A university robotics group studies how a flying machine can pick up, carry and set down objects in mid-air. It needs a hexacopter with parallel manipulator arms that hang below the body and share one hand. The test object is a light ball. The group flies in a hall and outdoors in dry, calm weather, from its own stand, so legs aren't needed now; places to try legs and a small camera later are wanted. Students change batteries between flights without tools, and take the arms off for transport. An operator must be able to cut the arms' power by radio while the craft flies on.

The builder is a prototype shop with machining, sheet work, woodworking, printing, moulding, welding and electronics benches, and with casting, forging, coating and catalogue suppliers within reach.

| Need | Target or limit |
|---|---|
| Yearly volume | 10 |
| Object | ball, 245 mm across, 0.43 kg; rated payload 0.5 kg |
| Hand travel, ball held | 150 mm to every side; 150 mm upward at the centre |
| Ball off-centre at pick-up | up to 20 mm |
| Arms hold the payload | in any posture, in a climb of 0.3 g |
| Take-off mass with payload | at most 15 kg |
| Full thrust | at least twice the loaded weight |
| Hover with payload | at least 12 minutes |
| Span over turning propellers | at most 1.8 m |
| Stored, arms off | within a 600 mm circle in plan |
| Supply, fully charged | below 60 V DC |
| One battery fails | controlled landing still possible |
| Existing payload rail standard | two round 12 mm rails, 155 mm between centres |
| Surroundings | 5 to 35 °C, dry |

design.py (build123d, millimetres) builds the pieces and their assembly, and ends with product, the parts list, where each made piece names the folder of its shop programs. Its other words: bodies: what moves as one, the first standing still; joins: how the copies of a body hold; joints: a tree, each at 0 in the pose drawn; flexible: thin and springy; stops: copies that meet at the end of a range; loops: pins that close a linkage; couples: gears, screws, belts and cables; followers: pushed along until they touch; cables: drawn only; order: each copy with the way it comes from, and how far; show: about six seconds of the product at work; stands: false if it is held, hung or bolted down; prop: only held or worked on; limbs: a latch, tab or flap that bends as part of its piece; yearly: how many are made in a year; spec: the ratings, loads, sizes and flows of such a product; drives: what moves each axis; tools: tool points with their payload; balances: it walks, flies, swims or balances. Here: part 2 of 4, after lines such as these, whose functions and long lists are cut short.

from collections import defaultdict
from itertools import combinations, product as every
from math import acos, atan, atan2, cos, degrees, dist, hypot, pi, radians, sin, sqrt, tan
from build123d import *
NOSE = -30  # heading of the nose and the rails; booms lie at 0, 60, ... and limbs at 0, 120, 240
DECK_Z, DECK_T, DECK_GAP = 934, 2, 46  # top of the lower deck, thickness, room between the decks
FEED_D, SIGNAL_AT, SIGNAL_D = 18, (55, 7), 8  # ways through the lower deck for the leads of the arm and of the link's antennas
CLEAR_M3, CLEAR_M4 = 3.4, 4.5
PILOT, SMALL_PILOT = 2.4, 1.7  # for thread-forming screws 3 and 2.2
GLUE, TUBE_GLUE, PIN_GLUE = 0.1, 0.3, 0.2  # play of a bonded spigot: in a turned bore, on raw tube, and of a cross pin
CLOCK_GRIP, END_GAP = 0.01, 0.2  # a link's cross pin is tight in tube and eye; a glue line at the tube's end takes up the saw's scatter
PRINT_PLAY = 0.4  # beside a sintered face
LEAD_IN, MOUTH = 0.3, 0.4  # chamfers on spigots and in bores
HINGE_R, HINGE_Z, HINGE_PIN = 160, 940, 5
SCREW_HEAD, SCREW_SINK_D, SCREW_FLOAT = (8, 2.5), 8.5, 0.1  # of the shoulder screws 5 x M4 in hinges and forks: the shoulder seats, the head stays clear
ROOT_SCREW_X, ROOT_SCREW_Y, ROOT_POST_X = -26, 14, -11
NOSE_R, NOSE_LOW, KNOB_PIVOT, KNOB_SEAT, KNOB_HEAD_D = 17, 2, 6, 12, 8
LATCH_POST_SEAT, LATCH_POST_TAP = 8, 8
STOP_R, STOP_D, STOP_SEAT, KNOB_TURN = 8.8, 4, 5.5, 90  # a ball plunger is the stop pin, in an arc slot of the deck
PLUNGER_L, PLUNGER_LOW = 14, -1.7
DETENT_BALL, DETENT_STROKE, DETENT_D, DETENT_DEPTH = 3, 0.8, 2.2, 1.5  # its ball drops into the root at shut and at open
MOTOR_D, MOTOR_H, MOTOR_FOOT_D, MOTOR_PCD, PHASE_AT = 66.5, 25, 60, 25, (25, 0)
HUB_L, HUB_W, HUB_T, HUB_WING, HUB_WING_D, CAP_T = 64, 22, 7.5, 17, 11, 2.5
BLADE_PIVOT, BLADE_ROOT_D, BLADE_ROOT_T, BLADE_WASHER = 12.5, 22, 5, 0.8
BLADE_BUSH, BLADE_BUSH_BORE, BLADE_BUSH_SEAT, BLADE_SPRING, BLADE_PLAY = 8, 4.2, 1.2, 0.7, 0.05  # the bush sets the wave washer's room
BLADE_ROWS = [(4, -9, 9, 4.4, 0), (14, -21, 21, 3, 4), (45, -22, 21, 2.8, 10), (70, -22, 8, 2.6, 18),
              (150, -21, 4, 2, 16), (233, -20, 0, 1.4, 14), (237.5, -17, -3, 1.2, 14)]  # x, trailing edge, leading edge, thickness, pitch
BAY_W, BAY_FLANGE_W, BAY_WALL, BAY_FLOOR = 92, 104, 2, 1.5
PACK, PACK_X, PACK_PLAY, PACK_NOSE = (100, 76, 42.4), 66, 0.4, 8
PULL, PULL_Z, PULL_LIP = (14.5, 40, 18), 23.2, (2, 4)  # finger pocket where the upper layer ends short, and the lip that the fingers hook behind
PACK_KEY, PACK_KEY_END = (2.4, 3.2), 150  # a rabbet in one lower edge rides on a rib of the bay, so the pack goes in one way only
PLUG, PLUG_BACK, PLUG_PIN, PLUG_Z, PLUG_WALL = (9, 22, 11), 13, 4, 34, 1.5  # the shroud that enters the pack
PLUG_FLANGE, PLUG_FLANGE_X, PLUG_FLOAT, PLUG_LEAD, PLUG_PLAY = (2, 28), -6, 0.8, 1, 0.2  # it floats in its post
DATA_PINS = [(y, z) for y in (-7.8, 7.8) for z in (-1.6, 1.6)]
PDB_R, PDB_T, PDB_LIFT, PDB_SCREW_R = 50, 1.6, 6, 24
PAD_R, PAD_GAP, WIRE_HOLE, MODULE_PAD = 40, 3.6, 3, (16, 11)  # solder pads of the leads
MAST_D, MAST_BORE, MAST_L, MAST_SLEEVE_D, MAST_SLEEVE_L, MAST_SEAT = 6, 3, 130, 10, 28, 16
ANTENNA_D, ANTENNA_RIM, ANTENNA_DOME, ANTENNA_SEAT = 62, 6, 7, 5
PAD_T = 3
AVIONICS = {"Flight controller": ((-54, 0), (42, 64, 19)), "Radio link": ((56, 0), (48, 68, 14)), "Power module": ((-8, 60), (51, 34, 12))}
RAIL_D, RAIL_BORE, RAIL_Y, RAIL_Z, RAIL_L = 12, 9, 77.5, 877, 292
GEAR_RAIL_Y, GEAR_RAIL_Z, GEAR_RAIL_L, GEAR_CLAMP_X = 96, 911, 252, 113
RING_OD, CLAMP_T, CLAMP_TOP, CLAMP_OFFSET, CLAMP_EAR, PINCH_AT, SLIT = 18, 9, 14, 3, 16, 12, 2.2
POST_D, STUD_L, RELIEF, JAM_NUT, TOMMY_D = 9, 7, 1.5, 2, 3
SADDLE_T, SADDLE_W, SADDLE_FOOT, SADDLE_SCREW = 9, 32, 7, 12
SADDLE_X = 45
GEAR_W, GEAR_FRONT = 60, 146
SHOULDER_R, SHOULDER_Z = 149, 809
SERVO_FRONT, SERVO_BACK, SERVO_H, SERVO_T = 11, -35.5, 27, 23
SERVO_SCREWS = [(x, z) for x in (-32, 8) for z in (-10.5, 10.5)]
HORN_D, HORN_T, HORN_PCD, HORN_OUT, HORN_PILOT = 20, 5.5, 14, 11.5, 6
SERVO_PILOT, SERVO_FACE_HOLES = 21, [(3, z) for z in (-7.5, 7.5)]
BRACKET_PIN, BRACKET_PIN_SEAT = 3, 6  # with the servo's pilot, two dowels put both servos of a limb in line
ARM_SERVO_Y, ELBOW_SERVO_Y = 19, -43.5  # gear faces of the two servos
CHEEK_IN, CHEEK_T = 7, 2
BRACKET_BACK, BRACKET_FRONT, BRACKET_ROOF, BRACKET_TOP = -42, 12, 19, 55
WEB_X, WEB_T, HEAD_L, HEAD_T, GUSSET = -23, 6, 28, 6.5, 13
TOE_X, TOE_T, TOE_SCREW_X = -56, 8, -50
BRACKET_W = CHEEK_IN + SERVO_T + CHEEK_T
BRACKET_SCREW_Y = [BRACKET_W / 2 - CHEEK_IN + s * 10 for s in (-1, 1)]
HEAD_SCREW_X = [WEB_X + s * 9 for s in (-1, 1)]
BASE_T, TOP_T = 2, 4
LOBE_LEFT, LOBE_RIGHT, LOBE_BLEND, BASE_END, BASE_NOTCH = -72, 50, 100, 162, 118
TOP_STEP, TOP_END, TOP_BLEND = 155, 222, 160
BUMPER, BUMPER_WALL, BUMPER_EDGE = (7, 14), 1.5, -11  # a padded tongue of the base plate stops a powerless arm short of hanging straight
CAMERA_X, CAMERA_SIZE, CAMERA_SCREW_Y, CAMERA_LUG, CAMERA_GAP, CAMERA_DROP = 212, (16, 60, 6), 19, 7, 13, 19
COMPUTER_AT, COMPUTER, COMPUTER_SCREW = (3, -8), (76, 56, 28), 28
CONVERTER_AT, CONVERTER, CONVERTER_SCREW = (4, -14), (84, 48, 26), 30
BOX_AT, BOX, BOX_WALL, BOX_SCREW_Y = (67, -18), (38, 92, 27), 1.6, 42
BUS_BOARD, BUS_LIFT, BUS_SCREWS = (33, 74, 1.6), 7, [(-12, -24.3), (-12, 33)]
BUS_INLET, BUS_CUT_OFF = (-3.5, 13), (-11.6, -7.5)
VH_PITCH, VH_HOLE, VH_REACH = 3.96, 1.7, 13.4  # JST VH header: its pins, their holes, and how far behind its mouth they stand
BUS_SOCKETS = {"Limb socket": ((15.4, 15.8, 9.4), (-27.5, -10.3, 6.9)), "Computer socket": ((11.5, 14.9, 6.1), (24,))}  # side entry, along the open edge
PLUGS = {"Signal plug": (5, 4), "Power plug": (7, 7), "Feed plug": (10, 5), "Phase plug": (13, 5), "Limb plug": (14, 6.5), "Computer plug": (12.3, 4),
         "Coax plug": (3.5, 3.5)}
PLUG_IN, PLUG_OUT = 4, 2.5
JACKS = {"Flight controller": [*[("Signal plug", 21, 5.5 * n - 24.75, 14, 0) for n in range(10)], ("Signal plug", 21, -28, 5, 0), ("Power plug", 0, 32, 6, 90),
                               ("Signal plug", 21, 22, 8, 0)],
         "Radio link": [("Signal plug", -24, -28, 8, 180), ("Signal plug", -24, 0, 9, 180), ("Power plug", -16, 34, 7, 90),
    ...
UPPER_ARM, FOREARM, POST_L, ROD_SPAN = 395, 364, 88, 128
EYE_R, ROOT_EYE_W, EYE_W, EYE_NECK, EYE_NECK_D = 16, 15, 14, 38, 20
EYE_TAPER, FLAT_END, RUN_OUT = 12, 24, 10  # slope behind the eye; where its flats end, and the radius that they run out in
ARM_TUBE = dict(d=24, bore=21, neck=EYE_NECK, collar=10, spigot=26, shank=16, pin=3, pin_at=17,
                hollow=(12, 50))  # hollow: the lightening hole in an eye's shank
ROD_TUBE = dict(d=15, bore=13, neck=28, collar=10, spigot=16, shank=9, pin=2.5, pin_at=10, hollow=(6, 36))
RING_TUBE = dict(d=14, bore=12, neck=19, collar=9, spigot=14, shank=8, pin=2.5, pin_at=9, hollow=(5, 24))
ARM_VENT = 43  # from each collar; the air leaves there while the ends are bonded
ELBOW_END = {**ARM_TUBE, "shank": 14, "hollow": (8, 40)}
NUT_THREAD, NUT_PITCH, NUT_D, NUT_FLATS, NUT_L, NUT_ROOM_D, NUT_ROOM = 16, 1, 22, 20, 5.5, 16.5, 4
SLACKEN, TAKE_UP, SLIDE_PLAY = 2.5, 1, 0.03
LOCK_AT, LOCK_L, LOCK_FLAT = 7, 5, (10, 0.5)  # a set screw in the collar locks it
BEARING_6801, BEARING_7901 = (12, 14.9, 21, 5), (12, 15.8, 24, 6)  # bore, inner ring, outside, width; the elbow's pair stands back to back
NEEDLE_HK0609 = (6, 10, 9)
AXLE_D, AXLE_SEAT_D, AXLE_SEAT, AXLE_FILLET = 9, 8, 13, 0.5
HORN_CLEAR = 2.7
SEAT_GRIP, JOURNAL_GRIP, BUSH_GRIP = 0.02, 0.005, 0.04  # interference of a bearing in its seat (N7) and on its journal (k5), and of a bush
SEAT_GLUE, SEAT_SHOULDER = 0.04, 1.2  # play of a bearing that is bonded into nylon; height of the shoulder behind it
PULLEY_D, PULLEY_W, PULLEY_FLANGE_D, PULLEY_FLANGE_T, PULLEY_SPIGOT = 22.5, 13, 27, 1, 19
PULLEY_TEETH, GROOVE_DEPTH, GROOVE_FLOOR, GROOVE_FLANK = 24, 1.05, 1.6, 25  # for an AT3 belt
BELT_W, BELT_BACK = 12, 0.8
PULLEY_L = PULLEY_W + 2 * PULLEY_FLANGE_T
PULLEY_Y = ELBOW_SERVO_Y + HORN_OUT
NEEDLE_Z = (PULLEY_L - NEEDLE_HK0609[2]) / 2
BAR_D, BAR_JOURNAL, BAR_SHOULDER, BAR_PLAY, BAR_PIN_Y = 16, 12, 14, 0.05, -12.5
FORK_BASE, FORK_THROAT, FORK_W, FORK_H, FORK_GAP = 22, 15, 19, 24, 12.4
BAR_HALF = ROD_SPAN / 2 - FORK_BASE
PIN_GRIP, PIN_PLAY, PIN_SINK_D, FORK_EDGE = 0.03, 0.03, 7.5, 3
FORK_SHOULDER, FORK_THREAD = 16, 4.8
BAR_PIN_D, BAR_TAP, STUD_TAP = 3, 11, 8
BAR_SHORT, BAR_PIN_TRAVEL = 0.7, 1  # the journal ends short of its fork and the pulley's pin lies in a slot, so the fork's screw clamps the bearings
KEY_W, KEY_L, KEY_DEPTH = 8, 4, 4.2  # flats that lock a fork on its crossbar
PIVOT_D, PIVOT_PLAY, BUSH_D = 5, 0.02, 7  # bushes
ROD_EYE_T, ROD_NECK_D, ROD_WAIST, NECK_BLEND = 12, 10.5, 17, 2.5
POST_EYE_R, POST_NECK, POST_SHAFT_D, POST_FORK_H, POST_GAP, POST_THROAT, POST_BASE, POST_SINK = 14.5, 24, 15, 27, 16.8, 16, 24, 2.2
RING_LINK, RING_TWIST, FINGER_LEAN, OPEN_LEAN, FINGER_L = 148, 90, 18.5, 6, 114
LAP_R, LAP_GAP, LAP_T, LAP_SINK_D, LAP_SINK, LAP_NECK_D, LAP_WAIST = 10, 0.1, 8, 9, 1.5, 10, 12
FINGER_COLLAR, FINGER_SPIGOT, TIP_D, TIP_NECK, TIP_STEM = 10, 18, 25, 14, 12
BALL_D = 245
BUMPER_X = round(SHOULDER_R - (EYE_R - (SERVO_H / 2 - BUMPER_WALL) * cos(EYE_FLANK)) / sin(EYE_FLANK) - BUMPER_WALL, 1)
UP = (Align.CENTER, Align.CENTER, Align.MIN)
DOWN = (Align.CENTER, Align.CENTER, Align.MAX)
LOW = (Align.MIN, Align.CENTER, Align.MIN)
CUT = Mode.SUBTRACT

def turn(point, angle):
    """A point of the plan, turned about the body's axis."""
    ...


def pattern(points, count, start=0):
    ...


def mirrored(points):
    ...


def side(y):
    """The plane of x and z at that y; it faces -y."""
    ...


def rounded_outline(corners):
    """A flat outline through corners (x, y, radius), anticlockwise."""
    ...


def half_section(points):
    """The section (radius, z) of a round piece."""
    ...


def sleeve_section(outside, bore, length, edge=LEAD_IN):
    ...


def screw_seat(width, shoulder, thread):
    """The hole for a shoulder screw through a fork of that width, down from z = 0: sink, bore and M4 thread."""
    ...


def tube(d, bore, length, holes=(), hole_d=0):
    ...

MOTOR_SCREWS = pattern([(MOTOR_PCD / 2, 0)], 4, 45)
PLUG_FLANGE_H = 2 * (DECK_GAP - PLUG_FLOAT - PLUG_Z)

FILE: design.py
def make_gear_mount():
    """Takes a landing leg between its cheeks. Measured from the body's axis and the lower deck's underside."""
    rail, screw = GEAR_RAIL_Z - DECK_Z + DECK_T, HINGE_R + ROOT_POST_X
    with BuildPart() as mount:
        with Locations((112, 0, -10)):
            Box(screw + 4 - 112, GEAR_W, 2, align=LOW)
        with Locations((screw, 0, 0)):
            Cylinder(4.5, 10, align=DOWN)
        with Locations((112, 0, -8)):
            Box(screw - 112, 9, 8, align=LOW)  # a rib that bears on the deck
        with Locations((GEAR_RAIL_Y + 10, 0, -30)):
            Box(GEAR_FRONT - GEAR_RAIL_Y - 12, GEAR_W, 14, align=LOW)
        with Locations((GEAR_RAIL_Y + 12, 0, -30)):
            Box(GEAR_FRONT - GEAR_RAIL_Y - 16, GEAR_W - 8, 12, align=LOW, mode=CUT)
        with Locations((GEAR_FRONT - 12, 0, -37)):
            Box(2, GEAR_W - 8, 20, align=LOW)
        with Locations((GEAR_FRONT - 10, 0, -37)):
            Box(6, 10, 8, align=LOW)
        for y in (GEAR_W / 2, 4 - GEAR_W / 2):
            with BuildSketch(side(y)):
                Polygon((GEAR_RAIL_Y, rail + 8), (GEAR_RAIL_Y, -46), (GEAR_RAIL_Y + 6, -46), (GEAR_RAIL_Y + 24, -38), (GEAR_FRONT - 10, -47), (GEAR_FRONT - 2, -47),
                        (GEAR_FRONT - 2, -16), (GEAR_FRONT - 16, -16), (GEAR_FRONT - 22, -9), (114, -9), align=None)
                with Locations((GEAR_RAIL_Y, rail)):
                    Circle(RING_OD / 2)
                    Circle((RAIL_D + PRINT_PLAY) / 2, mode=CUT)
                with Locations((GEAR_FRONT - 6, -42)):
                    Circle(1.6, mode=CUT)
            extrude(amount=4)
        with Locations(*[Pos(GEAR_FRONT - 3, y, -19.5) * Rot(0, 90, 0) for y in (-9, 9)]):
            Cylinder(1.2, 4, mode=CUT)
        with Locations((screw, 0, 0)):
            Hole(CLEAR_M4 / 2)
    return mount.part


# ---- Arm base
def at_brackets(xs):
    """Screw places of the six servo brackets."""
    ys = [ARM_SERVO_Y + y for y in BRACKET_SCREW_Y] + [ELBOW_SERVO_Y - y for y in BRACKET_SCREW_Y]
    return pattern([(SHOULDER_R + x, y) for x in xs for y in ys], 3)


TOE_SCREWS, HEAD_SCREWS, HEAD_PINS = at_brackets([TOE_SCREW_X]), at_brackets(HEAD_SCREW_X), at_brackets([WEB_X])
COMPUTER_SCREWS = [(COMPUTER_AT[0] + s * COMPUTER_SCREW, COMPUTER_AT[1]) for s in (-1, 1)]
CONVERTER_SCREWS = [(CONVERTER_AT[0] + s * CONVERTER_SCREW, CONVERTER_AT[1]) for s in (-1, 1)]
BOX_SCREWS = [(BOX_AT[0], BOX_AT[1] + s * BOX_SCREW_Y) for s in (-1, 1)]
CAMERA_SCREWS = [turn((CAMERA_X, s * CAMERA_SCREW_Y), 240) for s in (-1, 1)]
SADDLE_SCREWS = [turn((a * SADDLE_X, b * RAIL_Y + c * SADDLE_SCREW), NOSE) for a, b, c in every((-1, 1), repeat=3)]
FEED_AT, CUT_OFF_AT = (-15, 34), (BOX_AT[0] + BUS_CUT_OFF[0], BOX_AT[1] + BUS_CUT_OFF[1])  # ways for the leads from the body
BASE_HOLES = {CLEAR_M3: TOE_SCREWS + COMPUTER_SCREWS}
TOP_HOLES = {CLEAR_M3: HEAD_SCREWS + CONVERTER_SCREWS + BOX_SCREWS + CAMERA_SCREWS + SADDLE_SCREWS, BRACKET_PIN + PIN_PLAY: HEAD_PINS,
             FEED_D: [FEED_AT], SIGNAL_D: [CUT_OFF_AT]}
LOBE_ROOT = ((-LOBE_LEFT - LOBE_RIGHT / 2) / cos(radians(30)), LOBE_RIGHT)


def three_lobes(blend, lobe):
    return rounded_outline([(*turn(c, 120 * k), c[2]) for k in range(3) for c in (*lobe, (*LOBE_ROOT, blend))])


def make_base_plate():
    """Each lobe is notched for the upper arm and its belt."""
    left, right = ELBOW_SERVO_Y + CHEEK_IN, ARM_SERVO_Y - CHEEK_IN
    with BuildPart() as plate:
        with BuildSketch():
            add(three_lobes(LOBE_BLEND, [(BASE_END, LOBE_LEFT, 5), (BASE_END, left, 2), (BASE_NOTCH, left, 5), (BASE_NOTCH, BUMPER_EDGE, 5),
                                         (BUMPER_X, BUMPER_EDGE, 2), (BUMPER_X, right, 2), (BASE_END, right, 2), (BASE_END, LOBE_RIGHT, 5)]))
            with Locations(*BASE_HOLES[CLEAR_M3]):
                Circle(CLEAR_M3 / 2, mode=CUT)
        extrude(amount=BASE_T)
    return plate.part


def make_top_plate():
    with BuildPart() as plate:
        with BuildSketch():
            add(three_lobes(TOP_BLEND, [(TOP_STEP, LOBE_LEFT, 4), (TOP_STEP, -LOBE_RIGHT, 10), (TOP_END, -LOBE_RIGHT, 12), (TOP_END, LOBE_RIGHT, 12)]))
            for d, spots in TOP_HOLES.items():
                with Locations(*spots):
                    Circle(d / 2, mode=CUT)
        extrude(amount=TOP_T)
    return plate.part


def make_arm_bracket():
    """Cradles a servo and is a pillar between the plates. Measured from the servo's axis and gear face."""
    floor, middle = -SERVO_H / 2, BRACKET_W / 2 - CHEEK_IN
    with BuildPart() as bracket:
        with BuildSketch(side(-CHEEK_IN)):
            add(rounded_outline([(TOE_X, floor, 0), (BRACKET_FRONT, floor, 0), (BRACKET_FRONT, BRACKET_ROOF, 1), (WEB_X + WEB_T / 2, BRACKET_ROOF, 3),
                                 (WEB_X + WEB_T / 2, BRACKET_TOP - HEAD_T, 3), (WEB_X + HEAD_L / 2, BRACKET_TOP - HEAD_T, 1), (WEB_X + HEAD_L / 2, BRACKET_TOP, 0),
                                 (WEB_X - HEAD_L / 2, BRACKET_TOP, 0), (WEB_X - HEAD_L / 2, BRACKET_TOP - HEAD_T, 1), (WEB_X - WEB_T / 2, BRACKET_TOP - HEAD_T, 3),
                                 (WEB_X - WEB_T / 2, BRACKET_ROOF, 3), (BRACKET_BACK, BRACKET_ROOF, 1), (BRACKET_BACK, floor + TOE_T, 2), (TOE_X,
                                                                                                                                           floor + TOE_T, 0)]))
        extrude(amount=-BRACKET_W)
        fillet([e for e in bracket.edges().filter_by(Axis.Z) if e.center().X < TOE_X + 0.1], 4)
        with BuildSketch(side(middle)):
            Polygon((WEB_X - WEB_T / 2 - GUSSET, BRACKET_ROOF), (WEB_X + WEB_T / 2 + GUSSET, BRACKET_ROOF), (WEB_X + WEB_T / 2, BRACKET_ROOF + GUSSET),
                    (WEB_X - WEB_T / 2, BRACKET_ROOF + GUSSET), align=None)
        extrude(amount=1.25, both=True)
        with Locations((SERVO_BACK - PRINT_PLAY, 0, floor)):
            Box(60, BRACKET_W, SERVO_H + PRINT_PLAY, align=Align.MIN, mode=CUT)
        with Locations((0, SERVO_T - 5, BRACKET_ROOF)):
            Box(10, 6, 8, align=DOWN, mode=CUT)
        with BuildSketch(Plane.YZ.offset(BRACKET_BACK)):  # way for the servo's plugs
            with Locations((SERVO_T / 2, 0)):
                RectangleRounded(18, 9, 1)
        extrude(amount=SERVO_BACK - BRACKET_BACK, mode=CUT)
        with Locations(side(-CHEEK_IN)):
            Hole((SERVO_PILOT + BAR_PLAY) / 2, CHEEK_IN)
            with Locations(*SERVO_SCREWS):
                Hole(SMALL_PILOT / 2, CHEEK_IN)
        with Locations(*[(TOE_SCREW_X, y, floor + TOE_T) for y in BRACKET_SCREW_Y]):
            Hole(PILOT / 2, TOE_T)
        with Locations(*[(x, y, BRACKET_TOP) for x in HEAD_SCREW_X for y in BRACKET_SCREW_Y]):
            Hole(PILOT / 2, HEAD_T + 1)
        with Locations(*[(WEB_X, y, BRACKET_TOP) for y in BRACKET_SCREW_Y]):
            Hole((BRACKET_PIN - PIN_GRIP) / 2, BRACKET_PIN_SEAT + 1)
    return bracket.part


def make_elbow_bracket():
    with BuildPart() as bracket:
        add(mirror(make_arm_bracket(), Plane.XZ, mode=Mode.PRIVATE))
    return bracket.part


def cheek_plan():
    with BuildSketch() as plan:
        with Locations(((SERVO_BACK + BRACKET_FRONT) / 2, 0)):
            RectangleRounded(BRACKET_FRONT - SERVO_BACK, SERVO_H, 1)
        Circle(HORN_D / 2 + 0.3, mode=CUT)
        with Locations(*SERVO_SCREWS):
            Circle(1.2, mode=CUT)
    return plan.sketch


def make_servo_cheek():
    """Clamps the servo into its bracket."""
    with BuildPart() as cheek:
        extrude(cheek_plan(), CHEEK_T)
    return cheek.part


def make_camera_fork():
    length, width, thick = CAMERA_SIZE
    with BuildPart() as fork:
        with BuildSketch():
            RectangleRounded(length, width, 3)
        extrude(amount=-thick)
        for y in (CAMERA_GAP / 2 + CAMERA_LUG, -CAMERA_GAP / 2):
            with BuildSketch(side(y)):
                with Locations((0, -CAMERA_DROP)):
                    Circle(length / 2)
                    Rectangle(length, CAMERA_DROP - thick, align=(Align.CENTER, Align.MIN))
                    Circle(3, mode=CUT)
            extrude(amount=CAMERA_LUG)
        fillet([e for e in fork.edges().filter_by(Axis.X) if abs(e.center().Z + thick) < 0.01 and abs(e.center().Y) < CAMERA_SCREW_Y], 2.5)
        with GridLocations(1, 2 * CAMERA_SCREW_Y, 1, 2):
            Hole(PILOT / 2)
    return fork.part


def make_bus_box():
    """Hangs under the top plate, open side up, and holds the bus board."""
    length, width, height = BOX
    with BuildPart() as box:
        with BuildSketch():
            RectangleRounded(length, width, 2)
        extrude(amount=height)
        with BuildSketch(Plane.XY.offset(BOX_WALL)):
            RectangleRounded(length - 2 * BOX_WALL, width - 2 * BOX_WALL, 1)
        extrude(amount=height, mode=CUT)
        with GridLocations(1, 2 * BOX_SCREW_Y, 1, 2):
            Cylinder(3.5, height, align=UP)
        with Locations(*BUS_SCREWS):
            Cylinder(3.5, BUS_LIFT, align=UP)
            Cylinder(PILOT / 2, BUS_LIFT, align=UP, mode=CUT)
        with Locations(*[(0, s * BOX_SCREW_Y, height) for s in (-1, 1)]):
            Hole(PILOT / 2, 10)
        with Locations((0, 0, height)):
            Box(length + 2, BUS_BOARD[1], 11, align=DOWN, mode=CUT)  # the leads leave over the long walls
        with Locations((length / 2, 0, BUS_LIFT + BUS_BOARD[2])):
            Box(2 * BOX_WALL, BUS_BOARD[1], height, align=UP, mode=CUT)  # the plugs go in from this side
        with Locations((BUS_BOARD[0] / 2 - 2, 0, 0)):
            Box(length / 2 - BUS_BOARD[0] / 2 + 2, BUS_BOARD[1], BUS_LIFT, align=LOW)  # a ledge under the sockets
    return box.part


def make_bus_board():
    """Fuses, remote cut-off and bus driver of the six servos"""
    with BuildPart() as board:
        with BuildSketch():
            Rectangle(*BUS_BOARD[:2])
            with Locations(*BUS_SCREWS):
                Circle(1.6, mode=CUT)
            with Locations(BUS_INLET), GridLocations(1, 2 * PAD_GAP, 1, 2):
                Circle(WIRE_HOLE / 2, mode=CUT)
            with Locations(*[(BUS_BOARD[0] / 2 - VH_REACH, y) for y in BUS_SOCKETS["Limb socket"][1]]), GridLocations(1, VH_PITCH, 1, 4):
                Circle(VH_HOLE / 2, mode=CUT)
        extrude(amount=BUS_BOARD[2])
    return board.part


# A dowel, tight in reamed holes of tube and shank, fixes length and twist: within 0.2 degrees, where the ring's bushes allow 0.4.
def tube_length(link, centres):
    return centres - 2 * (link["neck"] + link["collar"] + END_GAP)


def tube_holes(link, centres, twist=0):
    return [(link["pin_at"] - END_GAP, 0), (tube_length(link, centres) - link["pin_at"] + END_GAP, twist)]


def link_tube(link, centres, twist=0, more=()):
    return tube(link["d"], link["bore"], tube_length(link, centres), [*tube_holes(link, centres, twist), *more], link["pin"] - CLOCK_GRIP)


def collar_section(link):
    r, seat, bore, end = link["d"] / 2, (link["bore"] - TUBE_GLUE) / 2, link["shank"] / 2, link["collar"] + link["spigot"]
    return [(bore, 0), (r - LEAD_IN, 0), (r, LEAD_IN), (r, link["collar"]), (seat, link["collar"]), (seat, end - 0.5), (seat - 0.5, end), (bore, end)]


def collar(link):
    with BuildPart() as piece:
        revolve(half_section(collar_section(link)))
        Cone(link["shank"] / 2 + MOUTH, link["shank"] / 2, MOUTH, align=UP, mode=CUT)
        with Locations(Pos(0, 0, link["collar"] + link["pin_at"]) * Rot(0, 90, 0)):
            Cylinder((link["pin"] + PIN_GLUE) / 2, link["d"], mode=CUT)
    return piece.part


def shank_line(link):
    """The section (x, radius) of an eye's shank, from its shoulder to the axis."""
    r, end = (link["shank"] - GLUE) / 2, link["neck"] + link["collar"] + link["spigot"]
    return [(link["neck"], r), (end - 0.6, r), (end, r - 0.6), (end, 0)]


NUT_BACK, NUT_CORE = EYE_NECK - NUT_L - SLACKEN, NUT_THREAD / 2 - 0.7 * NUT_PITCH
THREAD_START, THREAD_END = NUT_BACK + 1.5 * NUT_PITCH, EYE_NECK + TAKE_UP


def sliding_shank_line():
    """The elbow eye from its shoulder on: relief, thread and a plain shank."""
    r, end = (ELBOW_END["shank"] - SLIDE_PLAY) / 2, shank_line(ELBOW_END)[-1][0]
    return [(NUT_BACK, NUT_CORE), (THREAD_START, NUT_CORE), (THREAD_START, NUT_THREAD / 2), (THREAD_END - 0.5, NUT_THREAD / 2), (THREAD_END, NUT_THREAD / 2 - 0.5),
            (THREAD_END, r), (end - 0.6, r), (end, r - 0.6), (end, 0)]


def pin_slot():
    """The pin keeps the sliding eye square and captive."""
    with BuildSketch() as slot:
        with Locations(((TAKE_UP - SLACKEN) / 2, 0)):
            SlotCenterToCenter(SLACKEN + TAKE_UP, ELBOW_END["pin"] + SLIDE_PLAY)
    return slot.sketch


def turned_eye(section, link, across, slotted=False):
    """An eye's blank along x, with its shank drilled hollow and the hole or slot for its pin."""
    d, depth = link["hollow"]
    with BuildPart() as blank:
        revolve(section, Axis.X)
        with Locations(Plane((shank_line(link)[-1][0], 0, 0), z_dir=(1, 0, 0))):
            Cylinder(d / 2, depth, align=DOWN, mode=CUT)
        with BuildSketch(Plane((link["neck"] + link["collar"] + link["pin_at"], 0, 0), x_dir=(1, 0, 0), z_dir=across)):
            if slotted:
                add(pin_slot())
            else:
                Circle((link["pin"] - CLOCK_GRIP) / 2)
        extrude(amount=link["d"], both=True, mode=CUT)
    return blank.part


def drop_section(shank):
    """A ball that tapers into a round neck."""
    r = EYE_NECK_D / 2
    with BuildSketch() as section:
        with BuildLine():
            ball = CenterArc((0, 0), EYE_R, 180, -90 - EYE_TAPER)
            waist = (ball @ 1).X + ((ball @ 1).Y - r) / tan(radians(EYE_TAPER))
            Polyline(ball @ 1, (waist, r), (shank[0][0], r), *shank, ball @ 0)
        make_face()
    return section.sketch


def drop_eye(blank, width):
    """The upper arm's eye about y: a turned drop with two flats."""
    with BuildPart() as eye:
        add(blank)
        with BuildSketch():
            with GridLocations(1, width + 2 * RUN_OUT, 1, 2):
                SlotCenterToCenter(2 * FLAT_END, 2 * RUN_OUT)
        extrude(amount=2 * EYE_R, both=True, mode=CUT)
    return eye.part


HORN_SCREWS = pattern([(HORN_PCD / 2, 0)], 4)


def make_root_eye():
    """Screwed to the shoulder servo's horn; its other side carries the drive pulley's axle."""
    with BuildPart() as eye:
        add(drop_eye(turned_eye(drop_section(shank_line(ARM_TUBE)), ARM_TUBE, (0, 1, 0)), ROOT_EYE_W))
        with Locations(side(-ROOT_EYE_W / 2)):
            CounterBoreHole((HORN_PILOT + BAR_PLAY) / 2, AXLE_SEAT_D / 2, AXLE_SEAT)
            Cone(AXLE_SEAT_D / 2, AXLE_SEAT_D / 2 + LEAD_IN, LEAD_IN, align=DOWN, mode=CUT)
            with Locations(*HORN_SCREWS):
                Hole(HORN_CLEAR / 2)
    return eye.part


AXLE_END = -ROOT_EYE_W / 2 - PULLEY_Y - NEEDLE_Z - 0.3
AXLE_STEP = AXLE_END - NEEDLE_HK0609[2] - 0.2
AXLE_GRIP_D, AXLE_RACE_D = AXLE_SEAT_D + PIN_GRIP, NEEDLE_HK0609[0] - 0.01
AXLE_SECTION = [(0, 1 - AXLE_SEAT), (AXLE_GRIP_D / 2 - 0.5, 1 - AXLE_SEAT), (AXLE_GRIP_D / 2, 1.5 - AXLE_SEAT), (AXLE_GRIP_D / 2, 0), (AXLE_D / 2, 0),
                (AXLE_D / 2, AXLE_STEP), (AXLE_RACE_D / 2, AXLE_STEP), (AXLE_RACE_D / 2, AXLE_END - 0.5), (AXLE_RACE_D / 2 - 0.5, AXLE_END), (0, AXLE_END)]


def make_pulley_axle():
    """Pressed into the root eye. Its hardened end lies in the belt's plane, so the belt's pull stays in the arm and spares both servos"""
    with BuildPart() as axle:
        revolve(half_section(AXLE_SECTION))
        fillet([e for e in axle.edges().filter_by(GeomType.CIRCLE) if dist((e.radius, e.arc_center.Z), AXLE_SECTION[6]) < 0.01], AXLE_FILLET)
    return axle.part


def bearing_seats(bearing, fit):
    """The room for two bearings with a shoulder between them."""
    r, inner = (bearing[2] + fit) / 2, EYE_W / 2 - bearing[3]
    half = [(r - SEAT_SHOULDER, inner), (r, inner), (r, EYE_W / 2 - MOUTH), (r + MOUTH, EYE_W / 2), (r + MOUTH, EYE_W), (0, EYE_W)]
    with BuildPart() as room:
        with BuildSketch():
            Polygon(*mirrored(half), align=None)
        revolve(axis=Axis.Y)
    return room.part


LOCK_X, LOCK_Y = EYE_NECK + LOCK_AT, ELBOW_END["shank"] / 2 - LOCK_FLAT[1]
LOCK_FLAT_X = LOCK_X + (TAKE_UP - SLACKEN) / 2


def make_elbow_eye():
    with BuildPart() as eye:
        add(drop_eye(turned_eye(drop_section(sliding_shank_line()), ELBOW_END, (0, 1, 0), slotted=True), EYE_W))
        add(bearing_seats(BEARING_7901, -SEAT_GRIP), mode=CUT)
        with Locations((LOCK_FLAT_X, -LOCK_Y, 0)):
            Box(LOCK_FLAT[0], 2 * LOCK_FLAT[1], NUT_THREAD, align=(Align.CENTER, Align.MAX, Align.CENTER), mode=CUT)
    return eye.part


TENSION_NUT_SECTION = sleeve_section(NUT_D, NUT_THREAD, NUT_L)


def make_tension_nut():
    """Stands in the place of the elbow eye's neck"""
    with BuildPart() as nut:
        revolve(half_section(TENSION_NUT_SECTION))
        Box(NUT_FLATS, 2 * NUT_D, NUT_L, align=UP, mode=Mode.INTERSECT)
    return nut.part


def ring_spacer_section(bearing):
    return sleeve_section(BAR_SHOULDER, BAR_JOURNAL + PIN_PLAY, EYE_W - 2 * bearing[3], 0.2)


def make_bearing_spacer():
    """Carries the fork screw's pull from one inner ring to the other, past the balls"""
    with BuildPart() as spacer:
        revolve(half_section(ring_spacer_section(BEARING_6801)))
    return spacer.part


def make_elbow_spacer():
    """Faced to the measured length of its eye's shoulder, within 0.005, which gives the matched pair its preload"""
    with BuildPart() as spacer:
        revolve(half_section(ring_spacer_section(BEARING_7901)))
    return spacer.part


def make_arm_collar():
    return collar(ARM_TUBE)


def make_elbow_collar():
    """Reamed for the sliding eye, with room for its thread and a tapped hole for the set screw."""
    with BuildPart() as piece:
        add(collar(ELBOW_END))
        Cylinder(NUT_ROOM_D / 2, NUT_ROOM, align=UP, mode=CUT)
        with Locations(Pos(0, 0, LOCK_AT) * Rot(0, -90, 0)):
            Cylinder(2, ELBOW_END["d"], align=UP, mode=CUT)
    return piece.part


ARM_VENTS = [(z, 90) for z in (ARM_VENT, tube_length(ARM_TUBE, UPPER_ARM) - ARM_VENT)]


def make_arm_tube():
    return link_tube(ARM_TUBE, UPPER_ARM, more=ARM_VENTS)


def toothed_outline():
    """The section of AT3 pulley stock."""
    floor, flare = PULLEY_D / 2 - GROOVE_DEPTH, GROOVE_DEPTH * tan(radians(GROOVE_FLANK))
    mouth = GROOVE_FLOOR / 2 + flare
    return pattern(mirrored([(floor, GROOVE_FLOOR / 2), (sqrt(PULLEY_D**2 / 4 - mouth**2), mouth)]), PULLEY_TEETH)


def toothed_drum(start):
    """The teeth, between the spigots of the two flanges."""
    with BuildPart() as drum:
        with BuildSketch(Plane.XY.offset(start + PULLEY_FLANGE_T)):
            Polygon(*toothed_outline(), align=None)
        extrude(amount=PULLEY_W)
        with Locations((0, 0, start)):
            Cylinder(PULLEY_SPIGOT / 2, PULLEY_L, align=UP)
    return drum.part


def flange_plan():
    with BuildSketch() as plan:
        Circle(PULLEY_FLANGE_D / 2)
        Circle((PULLEY_SPIGOT + GLUE) / 2, mode=CUT)
    return plan.sketch


def make_pulley_flange():
    with BuildPart() as flange:
        extrude(flange_plan(), PULLEY_FLANGE_T)
    return flange.part


def make_drive_pulley():
    """Screwed to the elbow servo's horn. Its needle bearing slides onto the root eye's axle."""
    seat = NEEDLE_HK0609[1] - SEAT_GRIP
    with BuildPart() as pulley:
        add(toothed_drum(0))
        with Locations((0, 0, PULLEY_L)):
            CounterBoreHole((HORN_PILOT + BAR_PLAY) / 2, seat / 2, PULLEY_L - NEEDLE_Z)
            Cone(seat / 2, seat / 2 + LEAD_IN, LEAD_IN, align=DOWN, mode=CUT)
            with Locations(*HORN_SCREWS):
                Hole(HORN_CLEAR / 2)
    return pulley.part


SPACER_L = BAR_HALF - EYE_W / 2
ELBOW_HUB, BAR_PIN_Z = -PULLEY_Y - PULLEY_L - EYE_W / 2, -BAR_PIN_Y - EYE_W / 2
ELBOW_HUB_SECTION = [(0, 0), (BAR_SHOULDER / 2, 0), (BAR_D / 2, 1), (BAR_D / 2, SPACER_L - LEAD_IN), (BAR_D / 2 - LEAD_IN, SPACER_L), (0, SPACER_L)]


def make_elbow_pulley():
    """A spring pin holds it on the elbow's crossbar."""
    with BuildPart() as pulley:
        revolve(half_section(ELBOW_HUB_SECTION))
        add(toothed_drum(ELBOW_HUB))
        with Locations(Plane.YX):
            CounterSinkHole(BAR_JOURNAL / 2, BAR_JOURNAL / 2 + MOUTH, SPACER_L, 90)
        with Locations(Pos(0, 0, BAR_PIN_Z) * Rot(0, 90, 0)):
            Cylinder(BAR_PIN_D / 2, BAR_D + 2, mode=CUT)
    return pulley.part

SPACER_SECTION = [(BAR_JOURNAL / 2, 0), (BAR_D / 2 - LEAD_IN, 0), (BAR_D / 2, LEAD_IN), (BAR_D / 2, SPACER_L - 1), (BAR_SHOULDER / 2, SPACER_L),
                  (BAR_JOURNAL / 2, SPACER_L)]


def make_wrist_spacer():
    with BuildPart() as spacer:
        revolve(half_section(SPACER_SECTION))
        with Locations((0, 0, SPACER_L)):
            Cone(BAR_JOURNAL / 2, BAR_JOURNAL / 2 + MOUTH, MOUTH, align=DOWN, mode=CUT)
    return spacer.part


BAR_END, BAR_SLIP, BAR_SEAT = BAR_HALF + KEY_L, BAR_JOURNAL - BAR_PLAY, BAR_JOURNAL + JOURNAL_GRIP
BAR_NOSE = BAR_END - BAR_SHORT
CROSSBAR_SECTION = [(0, -BAR_NOSE), (BAR_SLIP / 2 - 0.5, -BAR_NOSE), (BAR_SLIP / 2, 0.5 - BAR_NOSE), (BAR_SLIP / 2, -EYE_W / 2 - 0.5), (BAR_SEAT / 2, -EYE_W / 2),
                    (BAR_SEAT / 2, EYE_W / 2), (BAR_SHOULDER / 2, EYE_W / 2), (BAR_D / 2, EYE_W / 2 + 1), (BAR_D / 2, BAR_HALF), (BAR_SLIP / 2, BAR_HALF),
                    (BAR_SLIP / 2, BAR_END - 0.5), (BAR_SLIP / 2 - 0.5, BAR_END), (0, BAR_END)]


def key_outline(play=0):
    with BuildSketch() as key:
        SlotOverall(BAR_JOURNAL - 0.2 + play, KEY_W - BAR_PLAY + play)
    return key.sketch


def bar_pin_slot():
    """x runs along the crossbar."""
    with BuildSketch() as slot:
        with Locations((BAR_PIN_Y + BAR_SHORT / 2, 0)):
            SlotCenterToCenter(BAR_PIN_TRAVEL, BAR_PIN_D)
    return slot.sketch


def make_crossbar():
    """Along z. Both ends are keyed for a fork and tapped M4."""
    with BuildPart() as bar:
        revolve(half_section(CROSSBAR_SECTION))
        for s, end in ((-1, BAR_NOSE), (1, BAR_END)):
            with BuildSketch(Plane.XY.offset(s * (end - KEY_L))):
                Circle(BAR_D)
                add(key_outline(), mode=CUT)
            extrude(amount=s * KEY_L, mode=CUT)
            with Locations(Plane((0, 0, s * end), z_dir=(0, 0, s))):
                Hole(2, BAR_TAP)
        extrude(Plane.ZY * bar_pin_slot(), BAR_D / 2, both=True, mode=CUT)
    return bar.part


def fork_plan():
    with BuildSketch() as plan:
        Circle(FORK_W / 2)
        Rectangle(FORK_W, FORK_BASE, align=(Align.CENTER, Align.MAX))
    return plan.sketch


def fork_throat():
    with BuildSketch() as throat:
        RectangleRounded(2 * FORK_THROAT, FORK_GAP, 3.2)
    return throat.sketch


def make_fork():
    """The shoulder screw is z, with its head below; the crossbar lies along -y."""
    with BuildPart() as fork:
        extrude(fork_plan(), FORK_H / 2, both=True)
        fillet([e for e in fork.edges().filter_by(Axis.X) if e.center().Y < 0.1 - FORK_BASE], FORK_EDGE)
        extrude(Plane.YZ * fork_throat(), FORK_W, both=True, mode=CUT)
        extrude(side(-FORK_BASE) * key_outline(BAR_PLAY), -KEY_DEPTH, mode=CUT)
        with Locations(side(-FORK_BASE)):
            Hole(CLEAR_M4 / 2, FORK_BASE - FORK_THROAT)
        with Locations(Plane.YX.offset(FORK_H / 2)):
            add(screw_seat(FORK_H, FORK_SHOULDER, FORK_THREAD), mode=CUT)
    return fork.part


def ball_end_section(radius, neck_d, waist, link):
    """A ball on a round neck that flares to its collar."""
    r, rim = neck_d / 2, (link["neck"] - 1, link["d"] / 2 - LEAD_IN)
    root = sqrt(radius**2 - r**2)
    with BuildSketch() as section:
        with BuildLine():
            ThreePointArc((-radius, 0), (0, radius), (root, r))
            Line((root, r), (waist, r))
            TangentArc((waist, r), rim, tangent=(1, 0))
            Polyline(rim, (link["neck"], rim[1]), *shank_line(link), (-radius, 0))
        make_face()
        fillet([v for v in section.vertices() if abs(v.X - root) < 0.01], NECK_BLEND)
    return section.sketch


def rod_eye_section():
    return ball_end_section(FORK_W / 2, ROD_NECK_D, ROD_WAIST, ROD_TUBE)


def make_rod_eye():
    with BuildPart() as eye:
        add(turned_eye(rod_eye_section(), ROD_TUBE, (0, 0, 1)))
        with Locations(Pos(0, 0, ROD_EYE_T / 2), Rot(180, 0, 0) * Pos(0, 0, ROD_EYE_T / 2)):
            Cylinder(FORK_W / 2, FORK_W, align=UP, mode=CUT)
        Hole(BUSH_D / 2)
    return eye.part


def bush_section(length):
    """Pressing closes the bore a little, so the reamer is run through once more."""
    return sleeve_section(BUSH_D + BUSH_GRIP, PIVOT_D + PIN_PLAY, length)


def make_rod_bush():
    with BuildPart() as bush:
        revolve(half_section(bush_section(ROD_EYE_T)))
    return bush.part


def make_rod_collar():
    return collar(ROD_TUBE)


def make_rod_tube():
    return link_tube(ROD_TUBE, FOREARM)


def make_wrist_post():
    """Hangs along x from the lower crossbar (y); its fork takes two ring ends on one pin (z)."""
    with BuildPart() as post:
        with Locations(Plane.XZ):
            Cylinder(POST_EYE_R, EYE_W)
        fillet(post.edges().filter_by(GeomType.CIRCLE), 3)
        with BuildSketch(Plane.YZ.offset(POST_EYE_R / 4)):
            RectangleRounded(EYE_W - 0.4, 2 * POST_EYE_R - 1.6, 4)
        with BuildSketch(Plane.YZ.offset(POST_NECK + 1)):
            RectangleRounded(POST_SHAFT_D - 2.8, POST_SHAFT_D - 1.8, 5.6)
        loft(ruled=True)
        with BuildSketch(Plane.YZ.offset(POST_NECK)):
            Circle(POST_SHAFT_D / 2)
        extrude(amount=POST_L - POST_BASE - POST_NECK)
        with BuildPart() as fork:
            with BuildSketch():
                with Locations((POST_L, 0)):
                    Circle(FORK_W / 2)
                    Rectangle(POST_BASE, FORK_W, align=(Align.MAX, Align.CENTER))
            extrude(amount=POST_FORK_H / 2, both=True)
            fillet([e for e in fork.edges().filter_by(Axis.Y) if e.center().X < POST_L - POST_BASE + 0.1], 2.5)
        with BuildSketch(Plane.XZ):
            with Locations((POST_L, 0)):
                RectangleRounded(2 * POST_THROAT, POST_GAP, 2.5)
        extrude(amount=FORK_W, both=True, mode=CUT)
        add(bearing_seats(BEARING_6801, SEAT_GLUE), mode=CUT)
        for s in (-1, 1):
            with Locations(Plane((POST_L, 0, s * POST_FORK_H / 2), z_dir=(0, 0, s))):
                CounterBoreHole(PIVOT_D / 2, PIN_SINK_D / 2, POST_SINK, POST_FORK_H / 2)
    return post.part


RING_PIN_L = POST_FORK_H - 2 * POST_SINK
RING_PIN_SECTION = sleeve_section(PIVOT_D - PIVOT_PLAY, 0, RING_PIN_L)


def make_ring_pin():
    """A screw and a washer at each end keep it in the post's fork."""
    with BuildPart() as pin:
        revolve(half_section(RING_PIN_SECTION))
        with Locations(Plane.XY.offset(RING_PIN_L), Plane.YX):
            Hole(1.5, STUD_TAP)
    return pin.part


def ring_end_section():
    return ball_end_section(LAP_R, LAP_NECK_D, LAP_WAIST, RING_TUBE)


def make_ring_end():
    """Half an eye, above z = 0; two of them, one turned over, make a hinge."""
    with BuildPart() as end:
        add(turned_eye(ring_end_section(), RING_TUBE, (0, 0, 1)))
        with Locations((0, 0, LAP_GAP)):
            Cylinder(LAP_R + 0.5, 2 * LAP_R, align=DOWN, mode=CUT)
        with Locations((0, 0, LAP_GAP + LAP_T)):
            Cylinder(LAP_R, LAP_R, align=UP, mode=CUT)
            CounterBoreHole(BUSH_D / 2, LAP_SINK_D / 2, LAP_SINK)
    return end.part


RING_BUSH_L = LAP_T - LAP_SINK


def make_ring_bush():
    with BuildPart() as bush:
        revolve(half_section(bush_section(RING_BUSH_L)))
    return bush.part


def make_ring_collar():
    return collar(RING_TUBE)


def make_ring_tube():
    return link_tube(RING_TUBE, RING_LINK, RING_TWIST)


STUD_SEAT, STUD_TOP = -LAP_GAP - LAP_T, LAP_GAP + RING_BUSH_L + 0.1
FINGER_TOP = STUD_SEAT - FINGER_COLLAR
FINGER_TUBE_L = FINGER_L - TIP_NECK + FINGER_TOP
_spigot, _collar, _journal = (RING_TUBE["bore"] - TUBE_GLUE) / 2, RING_TUBE["d"] / 2, (PIVOT_D - PIVOT_PLAY) / 2
FINGER_STUD_SECTION = [(0, FINGER_TOP - FINGER_SPIGOT), (_spigot - 0.5, FINGER_TOP - FINGER_SPIGOT), (_spigot, FINGER_TOP - FINGER_SPIGOT + 0.5),
                       (_spigot, FINGER_TOP),
                       (_collar, FINGER_TOP), (_collar, STUD_SEAT), ((BUSH_D + BUSH_GRIP) / 2, STUD_SEAT), ((BUSH_D + BUSH_GRIP) / 2, -LAP_GAP - LEAD_IN),
                       (BUSH_D / 2 - LEAD_IN, -LAP_GAP), (_journal, -LAP_GAP), (_journal, STUD_TOP - 0.2), (_journal - 0.2, STUD_TOP), (0, STUD_TOP)]


def make_finger_stud():
    """Pressed into the lower ring end; the upper one turns on its journal. Measured from the knuckle's middle."""
    with BuildPart() as stud:
        revolve(half_section(FINGER_STUD_SECTION))
        with Locations((0, 0, STUD_TOP)):
            Hole(1.5, STUD_TAP)
    return stud.part


def make_finger_tube():
    return tube(RING_TUBE["d"], RING_TUBE["bore"], FINGER_TUBE_L)


def make_fingertip():
    r, neck, stem = TIP_D / 2, RING_TUBE["d"] / 2, (RING_TUBE["bore"] - GLUE) / 2
    blend = (r * cos(radians(25)), r * sin(radians(25)))
    with BuildPart() as tip:
        with BuildSketch(Plane.XZ):
            with BuildLine():
                ThreePointArc((0, -r), (r, 0), blend)
                Polyline(blend, (neck, TIP_NECK), (stem, TIP_NECK), (stem, TIP_NECK + TIP_STEM - 1), (stem - 1, TIP_NECK + TIP_STEM),
                         (3, TIP_NECK + TIP_STEM), (2.5, 2), (0, 2), (0, -r))
            make_face()
        revolve()
    return tip.part


# ---- Bought parts
def socket_screw(d, length, head, key, sunk):
    """head: the section of the head, from its rim to its top."""
    with BuildPart() as screw:
        revolve(half_section([(0, -length), (0.38 * d, -length), (d / 2, 0.12 * d - length), (d / 2, 0), *head, (0, head[-1][1])]))
        with BuildSketch(Plane.XY.offset(head[-1][1])):
            RegularPolygon(key / 2, 6, major_radius=False)
        extrude(amount=-sunk, mode=CUT)
    return screw.part


def make_cap_screw(d, length):
    r, key = {2.5: (2.25, 2), 3: (2.75, 2.5), 4: (3.5, 3)}[d]
    return socket_screw(d, length, [(r, 0), (r, 0.9 * d), (r - 0.1 * d, d)], key, 0.55 * d)


def make_button_screw(d, length):
    r, key = {3: (2.85, 2), 4: (3.8, 2.5)}[d]
    return socket_screw(d, length, [(r, 0), (r, 0.08 * d), (0.75 * r, 0.38 * d), (0.45 * r, 0.55 * d)], key, 0.35 * d)


def make_shoulder_screw(shoulder, thread):
    r, head = (PIVOT_D - PIVOT_PLAY) / 2, SCREW_HEAD[0] / 2
    with BuildPart() as screw:
        add(socket_screw(4, shoulder + thread, [(head, 0), (head, SCREW_HEAD[1] - 0.3), (head - 0.3, SCREW_HEAD[1])], 3, 2))
        Cylinder(r, shoulder, align=DOWN)
    return screw.part


def make_set_screw():
    with BuildPart() as screw:
        revolve(half_section([(0, -LOCK_L), (1.55, -LOCK_L), (2, 0.45 - LOCK_L), (2, 0), (0, 0)]))
        with BuildSketch():
            RegularPolygon(1, 6, major_radius=False)
        extrude(amount=-2, mode=CUT)
    return screw.part


def make_tapping_screw(d, length):
    r, h = 0.95 * d, 0.83 * d
    with BuildPart() as screw:
        revolve(half_section([(0, -length), (0.1 * d, -length), (d / 2, 0.8 * d - length), (d / 2, 0), (r, 0), (r, 0.55 * h), (0.65 * r, h), (0, h)]))
        with Locations(Pos(0, 0, h), Pos(0, 0, h) * Rot(0, 0, 90)):
            Box(d, d / 5, h / 2, align=DOWN, mode=CUT)
    return screw.part


def make_dowel(d, length):
    with BuildPart() as pin:
        revolve(half_section(sleeve_section(d, 0, length, d / 10)))
    return pin.part


def make_latch_post():
    """A pull dowel; its tapped end is z = 0."""
    length = LATCH_POST_SEAT + DECK_T + KNOB_SEAT
    with BuildPart() as post:
        with Locations((0, 0, -length)):
            add(make_dowel(KNOB_PIVOT, length))
        Hole(2, LATCH_POST_TAP)
    return post.part


def make_plunger():
    with BuildPart() as body:
        add(make_dowel(STOP_D, PLUNGER_L))
        Cylinder((DETENT_BALL + BAR_PLAY) / 2, DETENT_BALL, align=UP, mode=CUT)
    return body.part


def make_plunger_ball():
    """As it sits in the root's hole."""
    with BuildPart() as ball:
        with Locations((0, 0, sqrt(DETENT_BALL**2 - DETENT_D**2) / 2 - DECK_T - PLUNGER_LOW)):
            Sphere(DETENT_BALL / 2)
    return ball.part


def make_feed_grommet():
    with BuildPart() as grommet:
        revolve(half_section([(6, -2 * DECK_T), (FEED_D / 2 + GLUE, -2 * DECK_T), (FEED_D / 2 + GLUE, 0), (FEED_D / 2 + 2, 0), (FEED_D / 2 + 2, 1.5), (6, 1.5)]))
    return grommet.part


def make_bumper():
    """Edge trim; the plate's edge is x = 0, and its underside z = 0."""
    with BuildPart() as trim:
        with Locations((BUMPER_WALL - BUMPER[0], 0, -BUMPER_WALL)):
            Box(*BUMPER, BASE_T + 2 * BUMPER_WALL, align=LOW)
        with Locations((-BUMPER[0], 0, 0)):
            Box(*BUMPER, BASE_T, align=LOW, mode=CUT)
    return trim.part


def make_spring_pin():
    with BuildPart() as pin:
        revolve(half_section(sleeve_section(BAR_PIN_D + PIN_GRIP, 2, BAR_D, 0.2)))
    return pin.part


def make_washer(bore, outside, thickness):
    return tube(outside, bore, thickness)


def make_standoff():
    with BuildPart() as standoff:
        with BuildSketch():
            Circle(3.5)
            Circle(1.6, mode=CUT)
        extrude(amount=PDB_LIFT)
    return standoff.part


def make_lock_nut():
    with BuildPart() as nut:
        with BuildSketch():
            RegularPolygon(2.75, 6, major_radius=False)
        extrude(amount=2.4)
        Cylinder(2.6, 4, align=UP)
        Hole(1.5)
    return nut.part


def make_jam_nut():
    with BuildPart() as nut:
        with BuildSketch():
            RegularPolygon(3.5, 6, major_radius=False)
            Circle(2, mode=CUT)
        extrude(amount=JAM_NUT)
    return nut.part


def make_inner_ring(bearing):
    return tube(bearing[1], bearing[0], bearing[3])


def make_outer_ring(bearing):
    with BuildPart() as ring:
        revolve(half_section([(bearing[1] / 2 + 0.05, LEAD_IN), (bearing[2] / 2 - 1.8, LEAD_IN), (bearing[2] / 2 - 1.8, 0), (bearing[2] / 2, 0),
                              (bearing[2] / 2, bearing[3]),
                              (bearing[2] / 2 - 1.8, bearing[3]), (bearing[2] / 2 - 1.8, bearing[3] - LEAD_IN), (bearing[1] / 2 + 0.05, bearing[3] - LEAD_IN)]))
    return ring.part


def make_motor_stator():
    """Foot, bearing tube and a 60 x 10 stack with 24 wound teeth."""
    with BuildPart() as stator:
        revolve(half_section([(4.03, 0), (MOTOR_FOOT_D / 2, 0), (MOTOR_FOOT_D / 2, 2), (28, 4), (16, 4), (16, 8), (30, 8), (30, 18), (11, 18),
                              (11, 20.4), (4.03, 20.4)]))
        with BuildSketch(Plane.XY.offset(8)):
            with PolarLocations(25.5, 24):
                Rectangle(10, 1.5)
        extrude(amount=10, mode=CUT)
        with Locations(*MOTOR_SCREWS):
            Cylinder(1.5, 7.5, align=UP, mode=CUT)
    return stator.part


def make_motor_bell():
    """Magnet bell and shaft."""
    r = MOTOR_D / 2
    with BuildPart() as bell:
        revolve(half_section([(0, 0.5), (4, 0.5), (4, 20.5), (30.4, 20.5), (30.4, 7), (r - 1.2, 7), (r - 1.2, 2.5), (r, 2.5), (r, MOTOR_H - 0.5), (r - 0.5, MOTOR_H),
                              (2.97, MOTOR_H), (2.97, MOTOR_H + 3), (0, MOTOR_H + 3)]))
        with Locations((0, 0, MOTOR_H)):
            with GridLocations(2 * HUB_WING, 1, 2, 1):
                Hole(1.5, 4.5)
            with PolarLocations(26, 4, 45):
                Hole(2, 4.5)
    return bell.part


def make_left_blade():
    with BuildPart() as piece:
        for x, trailing, leading, thick, pitch in BLADE_ROWS:
            with BuildSketch(Plane.YZ.offset(x)):
                with Locations(Location(((trailing + leading) / 2, BLADE_ROOT_T / 2), pitch)):
                    Ellipse((leading - trailing) / 2, thick / 2)
        loft(ruled=True)
        Cylinder(BLADE_ROOT_D / 2, BLADE_ROOT_T, align=UP)
        Hole((BLADE_BUSH + BLADE_PLAY) / 2)
    return piece.part


def make_right_blade():
    """Every second propeller has the other hand, to cancel the torque; a set of one hand could not fly"""
    with BuildPart() as piece:
        add(mirror(make_left_blade(), Plane.XZ, mode=Mode.PRIVATE))
    return piece.part


def jack_at(unit, n):
    """The mouth of a unit's socket; z points out of it."""
    _, x, y, z, heading = JACKS[unit][n]
    return Pos(x, y, z) * Rot(0, 0, heading) * Location(Plane.YZ)


def plug_outline(kind, tight=0):
    """One corner is cut off, so it fits one way only."""
    with BuildSketch() as outline:
        Rectangle(PLUGS[kind][0] + tight, PLUGS[kind][1] + tight)
        chamfer(outline.vertices().sort_by(Axis((0, 0, 0), (1, 1, 0)))[-1], 1)
    return outline.sketch


def sockets(unit):
    return [jack_at(unit, n) * Solid.extrude(plug_outline(jack[0]).face(), (0, 0, -PLUG_IN)) for n, jack in enumerate(JACKS[unit])]


def make_plug(kind):
    with BuildPart() as plug:
        extrude(Plane.XY.offset(-PLUG_IN) * plug_outline(kind, SEAT_GRIP), PLUG_IN + PLUG_OUT)
    return plug.part


def make_case(size, holes=(), depth=0, unit=None):
    """A cased unit, standing on z = 0."""
    with BuildPart() as case:
        with BuildSketch():
            RectangleRounded(*size[:2], 3)
        extrude(amount=size[2])
        if holes:
            with Locations(*holes):
                Cylinder(1.5, depth, align=UP, mode=CUT)
        if unit:
            add(sockets(unit), mode=CUT)
    return case.part


def make_avionics(unit):
    return make_case(AVIONICS[unit][1], unit=unit)


def make_board_socket(unit):
    """Its mouth is x = 0."""
    with BuildPart() as socket:
        Box(*BUS_SOCKETS[unit][0], align=(Align.MAX, Align.CENTER, Align.MIN))
        add(sockets(unit), mode=CUT)
    return socket.part


def make_pad():
    with BuildPart() as pad:
        with BuildSketch():
            RectangleRounded(*AVIONICS["Flight controller"][1][:2], 3)
        extrude(amount=PAD_T)
    return pad.part


def make_computer():
    length, width, height = COMPUTER
    with BuildPart() as case:
        add(make_case(COMPUTER, [(s * COMPUTER_SCREW, 0) for s in (-1, 1)], 8, "Computer"))
        chamfer(case.faces().sort_by(Axis.Z)[-1].edges(), 1.5)
        for s in (-1, 1):
            with BuildSketch(Plane((0, s * width / 2, height - 10), x_dir=(1, 0, 0), z_dir=(0, s, 0))):
                with GridLocations(3.6, 1, 17, 1):
                    SlotOverall(8, 1.8, rotation=90)
            extrude(amount=-2, mode=CUT)
    return case.part


def plug_section(grow=0):
    with BuildSketch() as section:
        RectangleRounded(PLUG[1] + 2 * grow, PLUG[2] + 2 * grow, 2.5 + grow)
    return section.sketch


def plug_contacts():
    """Two power poles, and four for the isolated data and wake lines."""
    with BuildSketch() as contacts:
        with GridLocations(2 * PAD_GAP, 1, 2, 1):
            Circle(PLUG_PIN / 2)
        with Locations(*DATA_PINS):
            Circle(0.5)
    return contacts.sketch


def make_pack():
    """Its live contacts are sleeves, sunk in the nose; the outer face has the finger pocket and the power button."""
    length, width, height = PACK
    nose, depth = Plane.YZ.shift_origin((0, 0, PLUG_Z - BAY_FLOOR)), PLUG[0] + 0.5
    with BuildPart() as pack:
        Box(*PACK, align=LOW)
        chamfer(pack.edges().filter_by(Axis.Z).group_by(Axis.X)[0], PACK_NOSE)
        with BuildSketch(Plane.YZ.shift_origin((0, 0, height / 2))):
            RectangleRounded(width, height, 3)
        extrude(amount=length, mode=Mode.INTERSECT)
        with Locations((0, width / 2 - PACK_KEY[0] / 2, 0)):
            Box(PACK_KEY_END + 4 - PACK_X, *PACK_KEY, align=LOW, mode=CUT)
        extrude(nose * plug_section(PLUG_PLAY), depth, mode=CUT)
        extrude(nose * plug_section(PLUG_PLAY + PLUG_LEAD), PLUG_LEAD, taper=45, mode=CUT)
        extrude(nose.offset(depth) * plug_section(-PLUG_WALL - PLUG_PLAY), 1.5 - depth)
        extrude(nose * plug_contacts(), PLUG[0] - 0.5, mode=CUT)
        with Locations((length - PULL[0], 0, PULL_Z)):
            Box(*PULL, align=LOW, mode=CUT)
        with Locations((length - PULL_LIP[0], 0, PULL_Z)):
            Box(PULL_LIP[0], PULL[1], PULL_LIP[1], align=LOW)
        with BuildSketch(Plane.YZ.offset(length)):
            with Locations((26, 12)):
                Circle(5)
                Circle(4, mode=CUT)
        extrude(amount=-0.6, mode=CUT)
    return pack.part


def make_pack_socket():
    """The pins stand in a shroud, and are dead until the packs are switched on."""
    with BuildPart() as socket:
        extrude(Plane.YZ.offset(-PLUG_BACK) * plug_section(), PLUG_BACK + PLUG[0])
        chamfer(socket.faces().sort_by(Axis.X)[-1].edges(), PLUG_LEAD)
        with Locations((PLUG_FLANGE_X, 0, 0)):
            Box(*PLUG_FLANGE, PLUG_FLANGE_H)
        extrude(Plane.YZ.offset(0.5) * plug_section(-PLUG_WALL), PLUG[0], mode=CUT)
        extrude(Plane.YZ * plug_contacts(), PLUG[0] - 1)
    return socket.part


def make_antenna():
    r = ANTENNA_D / 2
    with BuildPart() as antenna:
        with BuildSketch(Plane.XZ):
            with BuildLine():
                Polyline((0, ANTENNA_RIM + ANTENNA_DOME), (0, 0), (r, 0), (r, ANTENNA_RIM))
                TangentArc((0, ANTENNA_RIM + ANTENNA_DOME), (r, ANTENNA_RIM), tangent=(1, 0))
            make_face()
        revolve()
        Cylinder((MAST_D + GLUE) / 2, ANTENNA_SEAT, align=UP, mode=CUT)
    return antenna.part


def make_servo_case():
    """Its gear face is y = 0, and the horn lies toward -y."""
    with BuildPart() as case:
        with Locations((SERVO_BACK, 0, -SERVO_H / 2)):
            Box(SERVO_FRONT - SERVO_BACK, SERVO_T, SERVO_H, align=Align.MIN)
        with Locations(Plane.XZ):
            Cylinder(SERVO_PILOT / 2, HORN_OUT - HORN_T - 0.1, align=UP)
            Hole(3.03)
            with Locations(*SERVO_SCREWS):
                Hole(1.2)
        with Locations(Plane.YZ.offset(SERVO_FRONT)), Locations(*SERVO_FACE_HOLES):
            Hole(0.75, 1.5)
        add(sockets("Servo case"), mode=CUT)
    return case.part


def make_servo_horn():
    """The output shaft, with the horn at one end and an idler disc at the other."""
    r, back = HORN_D / 2, SERVO_T + 0.1
    with BuildPart() as horn:
        with BuildSketch():
            Polygon((0, -HORN_OUT - 1.5), (HORN_PILOT / 2, -HORN_OUT - 1.5), (HORN_PILOT / 2, -HORN_OUT), (r, -HORN_OUT), (r, HORN_T - HORN_OUT),
                    (3, HORN_T - HORN_OUT),
                    (3, back), (r, back), (r, back + HORN_T), (0, back + HORN_T), align=None)
        revolve(axis=Axis.Y)
        with Locations(side(-HORN_OUT), side(back)):
            with Locations(*HORN_SCREWS):
                Cylinder(1.25, HORN_T, align=DOWN, mode=CUT)
        with Locations(side(back + HORN_T)):
            Cylinder(1.25, 3, align=UP, mode=CUT)
    return horn.part


def make_belt():
    with BuildPart() as belt:
        with BuildSketch(Plane.XZ):
            with Locations((UPPER_ARM / 2, 0)):
                SlotCenterToCenter(UPPER_ARM, PULLEY_D + 2 * BELT_BACK)
                SlotCenterToCenter(UPPER_ARM, PULLEY_D + 0.02, mode=CUT)
        extrude(amount=BELT_W / 2, both=True)
    return belt.part


def make_football():
    """Twelve pentagons and twenty hexagons, with sunk seams."""
    g, r = (1 + sqrt(5)) / 2, BALL_D / 2
    poles = [Vector(p[k:] + p[:k]) for p in every([0], (-1, 1), (-g, g)) for k in range(3)]
    near = lambda a, b: abs((a - b).length - 2) < 0.01
    panels = [[a * 2 + b for b in poles if near(a, b)] for a in poles]
    panels += [[a * 2 + b for a in t for b in t if a is not b] for t in combinations(poles, 3) if all(near(a, b) for a, b in combinations(t, 2))]
    cones = []
    for corners in panels:
        middle = sum(corners, Vector()) / len(corners)
        plane = Plane(middle, z_dir=middle)
        corners.sort(key=lambda c: atan2((c - middle).dot(plane.y_dir), (c - middle).dot(plane.x_dir)))
        rim = [middle + (c - middle) * 0.98 for c in corners]
        cones.append(Solid.make_loft([Wire.make_polygon([c * f for c in rim]) for f in (r / 6, r / 4)], ruled=True))
    with BuildPart() as ball:
        add(cones)
        Sphere(r, rotation=(20, 10, 0), mode=Mode.INTERSECT)
        Sphere(r - 0.8, rotation=(20, 10, 0))
        Sphere(r - 3, mode=CUT)
    return ball.part


# ---- Where each copy lies, what it moves with, and when it goes in
PLACES, BODIES = defaultdict(list), defaultdict(list, frame=[])
JOINS, JOINTS, LOOPS, COUPLES, FOLLOWERS, LATCHES, STOPS, DRIVES, ORDER = [], [], [], [], [], [], [], [], []
X, Y, Z = Vector(1, 0, 0), Vector(0, 1, 0), Vector(0, 0, 1)
Z_TO_X, Z_TO_Y, OVER, ABOUT = Rot(0, 90, 0), Rot(-90, 0, 0), Rot(180, 0, 0), Rot(0, 0, 180)
# Every machine screw has a nylon locking patch, which the standard names leave out
BUTTON_3, BUTTON_4, SHORT_3, SHORT_4, TAPPING = "Button screw M3x8", "Button screw M4x12", "Button screw M3x6", "Button screw M4x6", "Tapping screw 3x10"


def spot(frame, x=0, y=0, z=0):
    return [round(v, 4) for v in (frame * Pos(x, y, z)).position]


def way(frame, direction):
    return [round(v, 6) for v in (frame * Pos(direction)).position - frame.position]
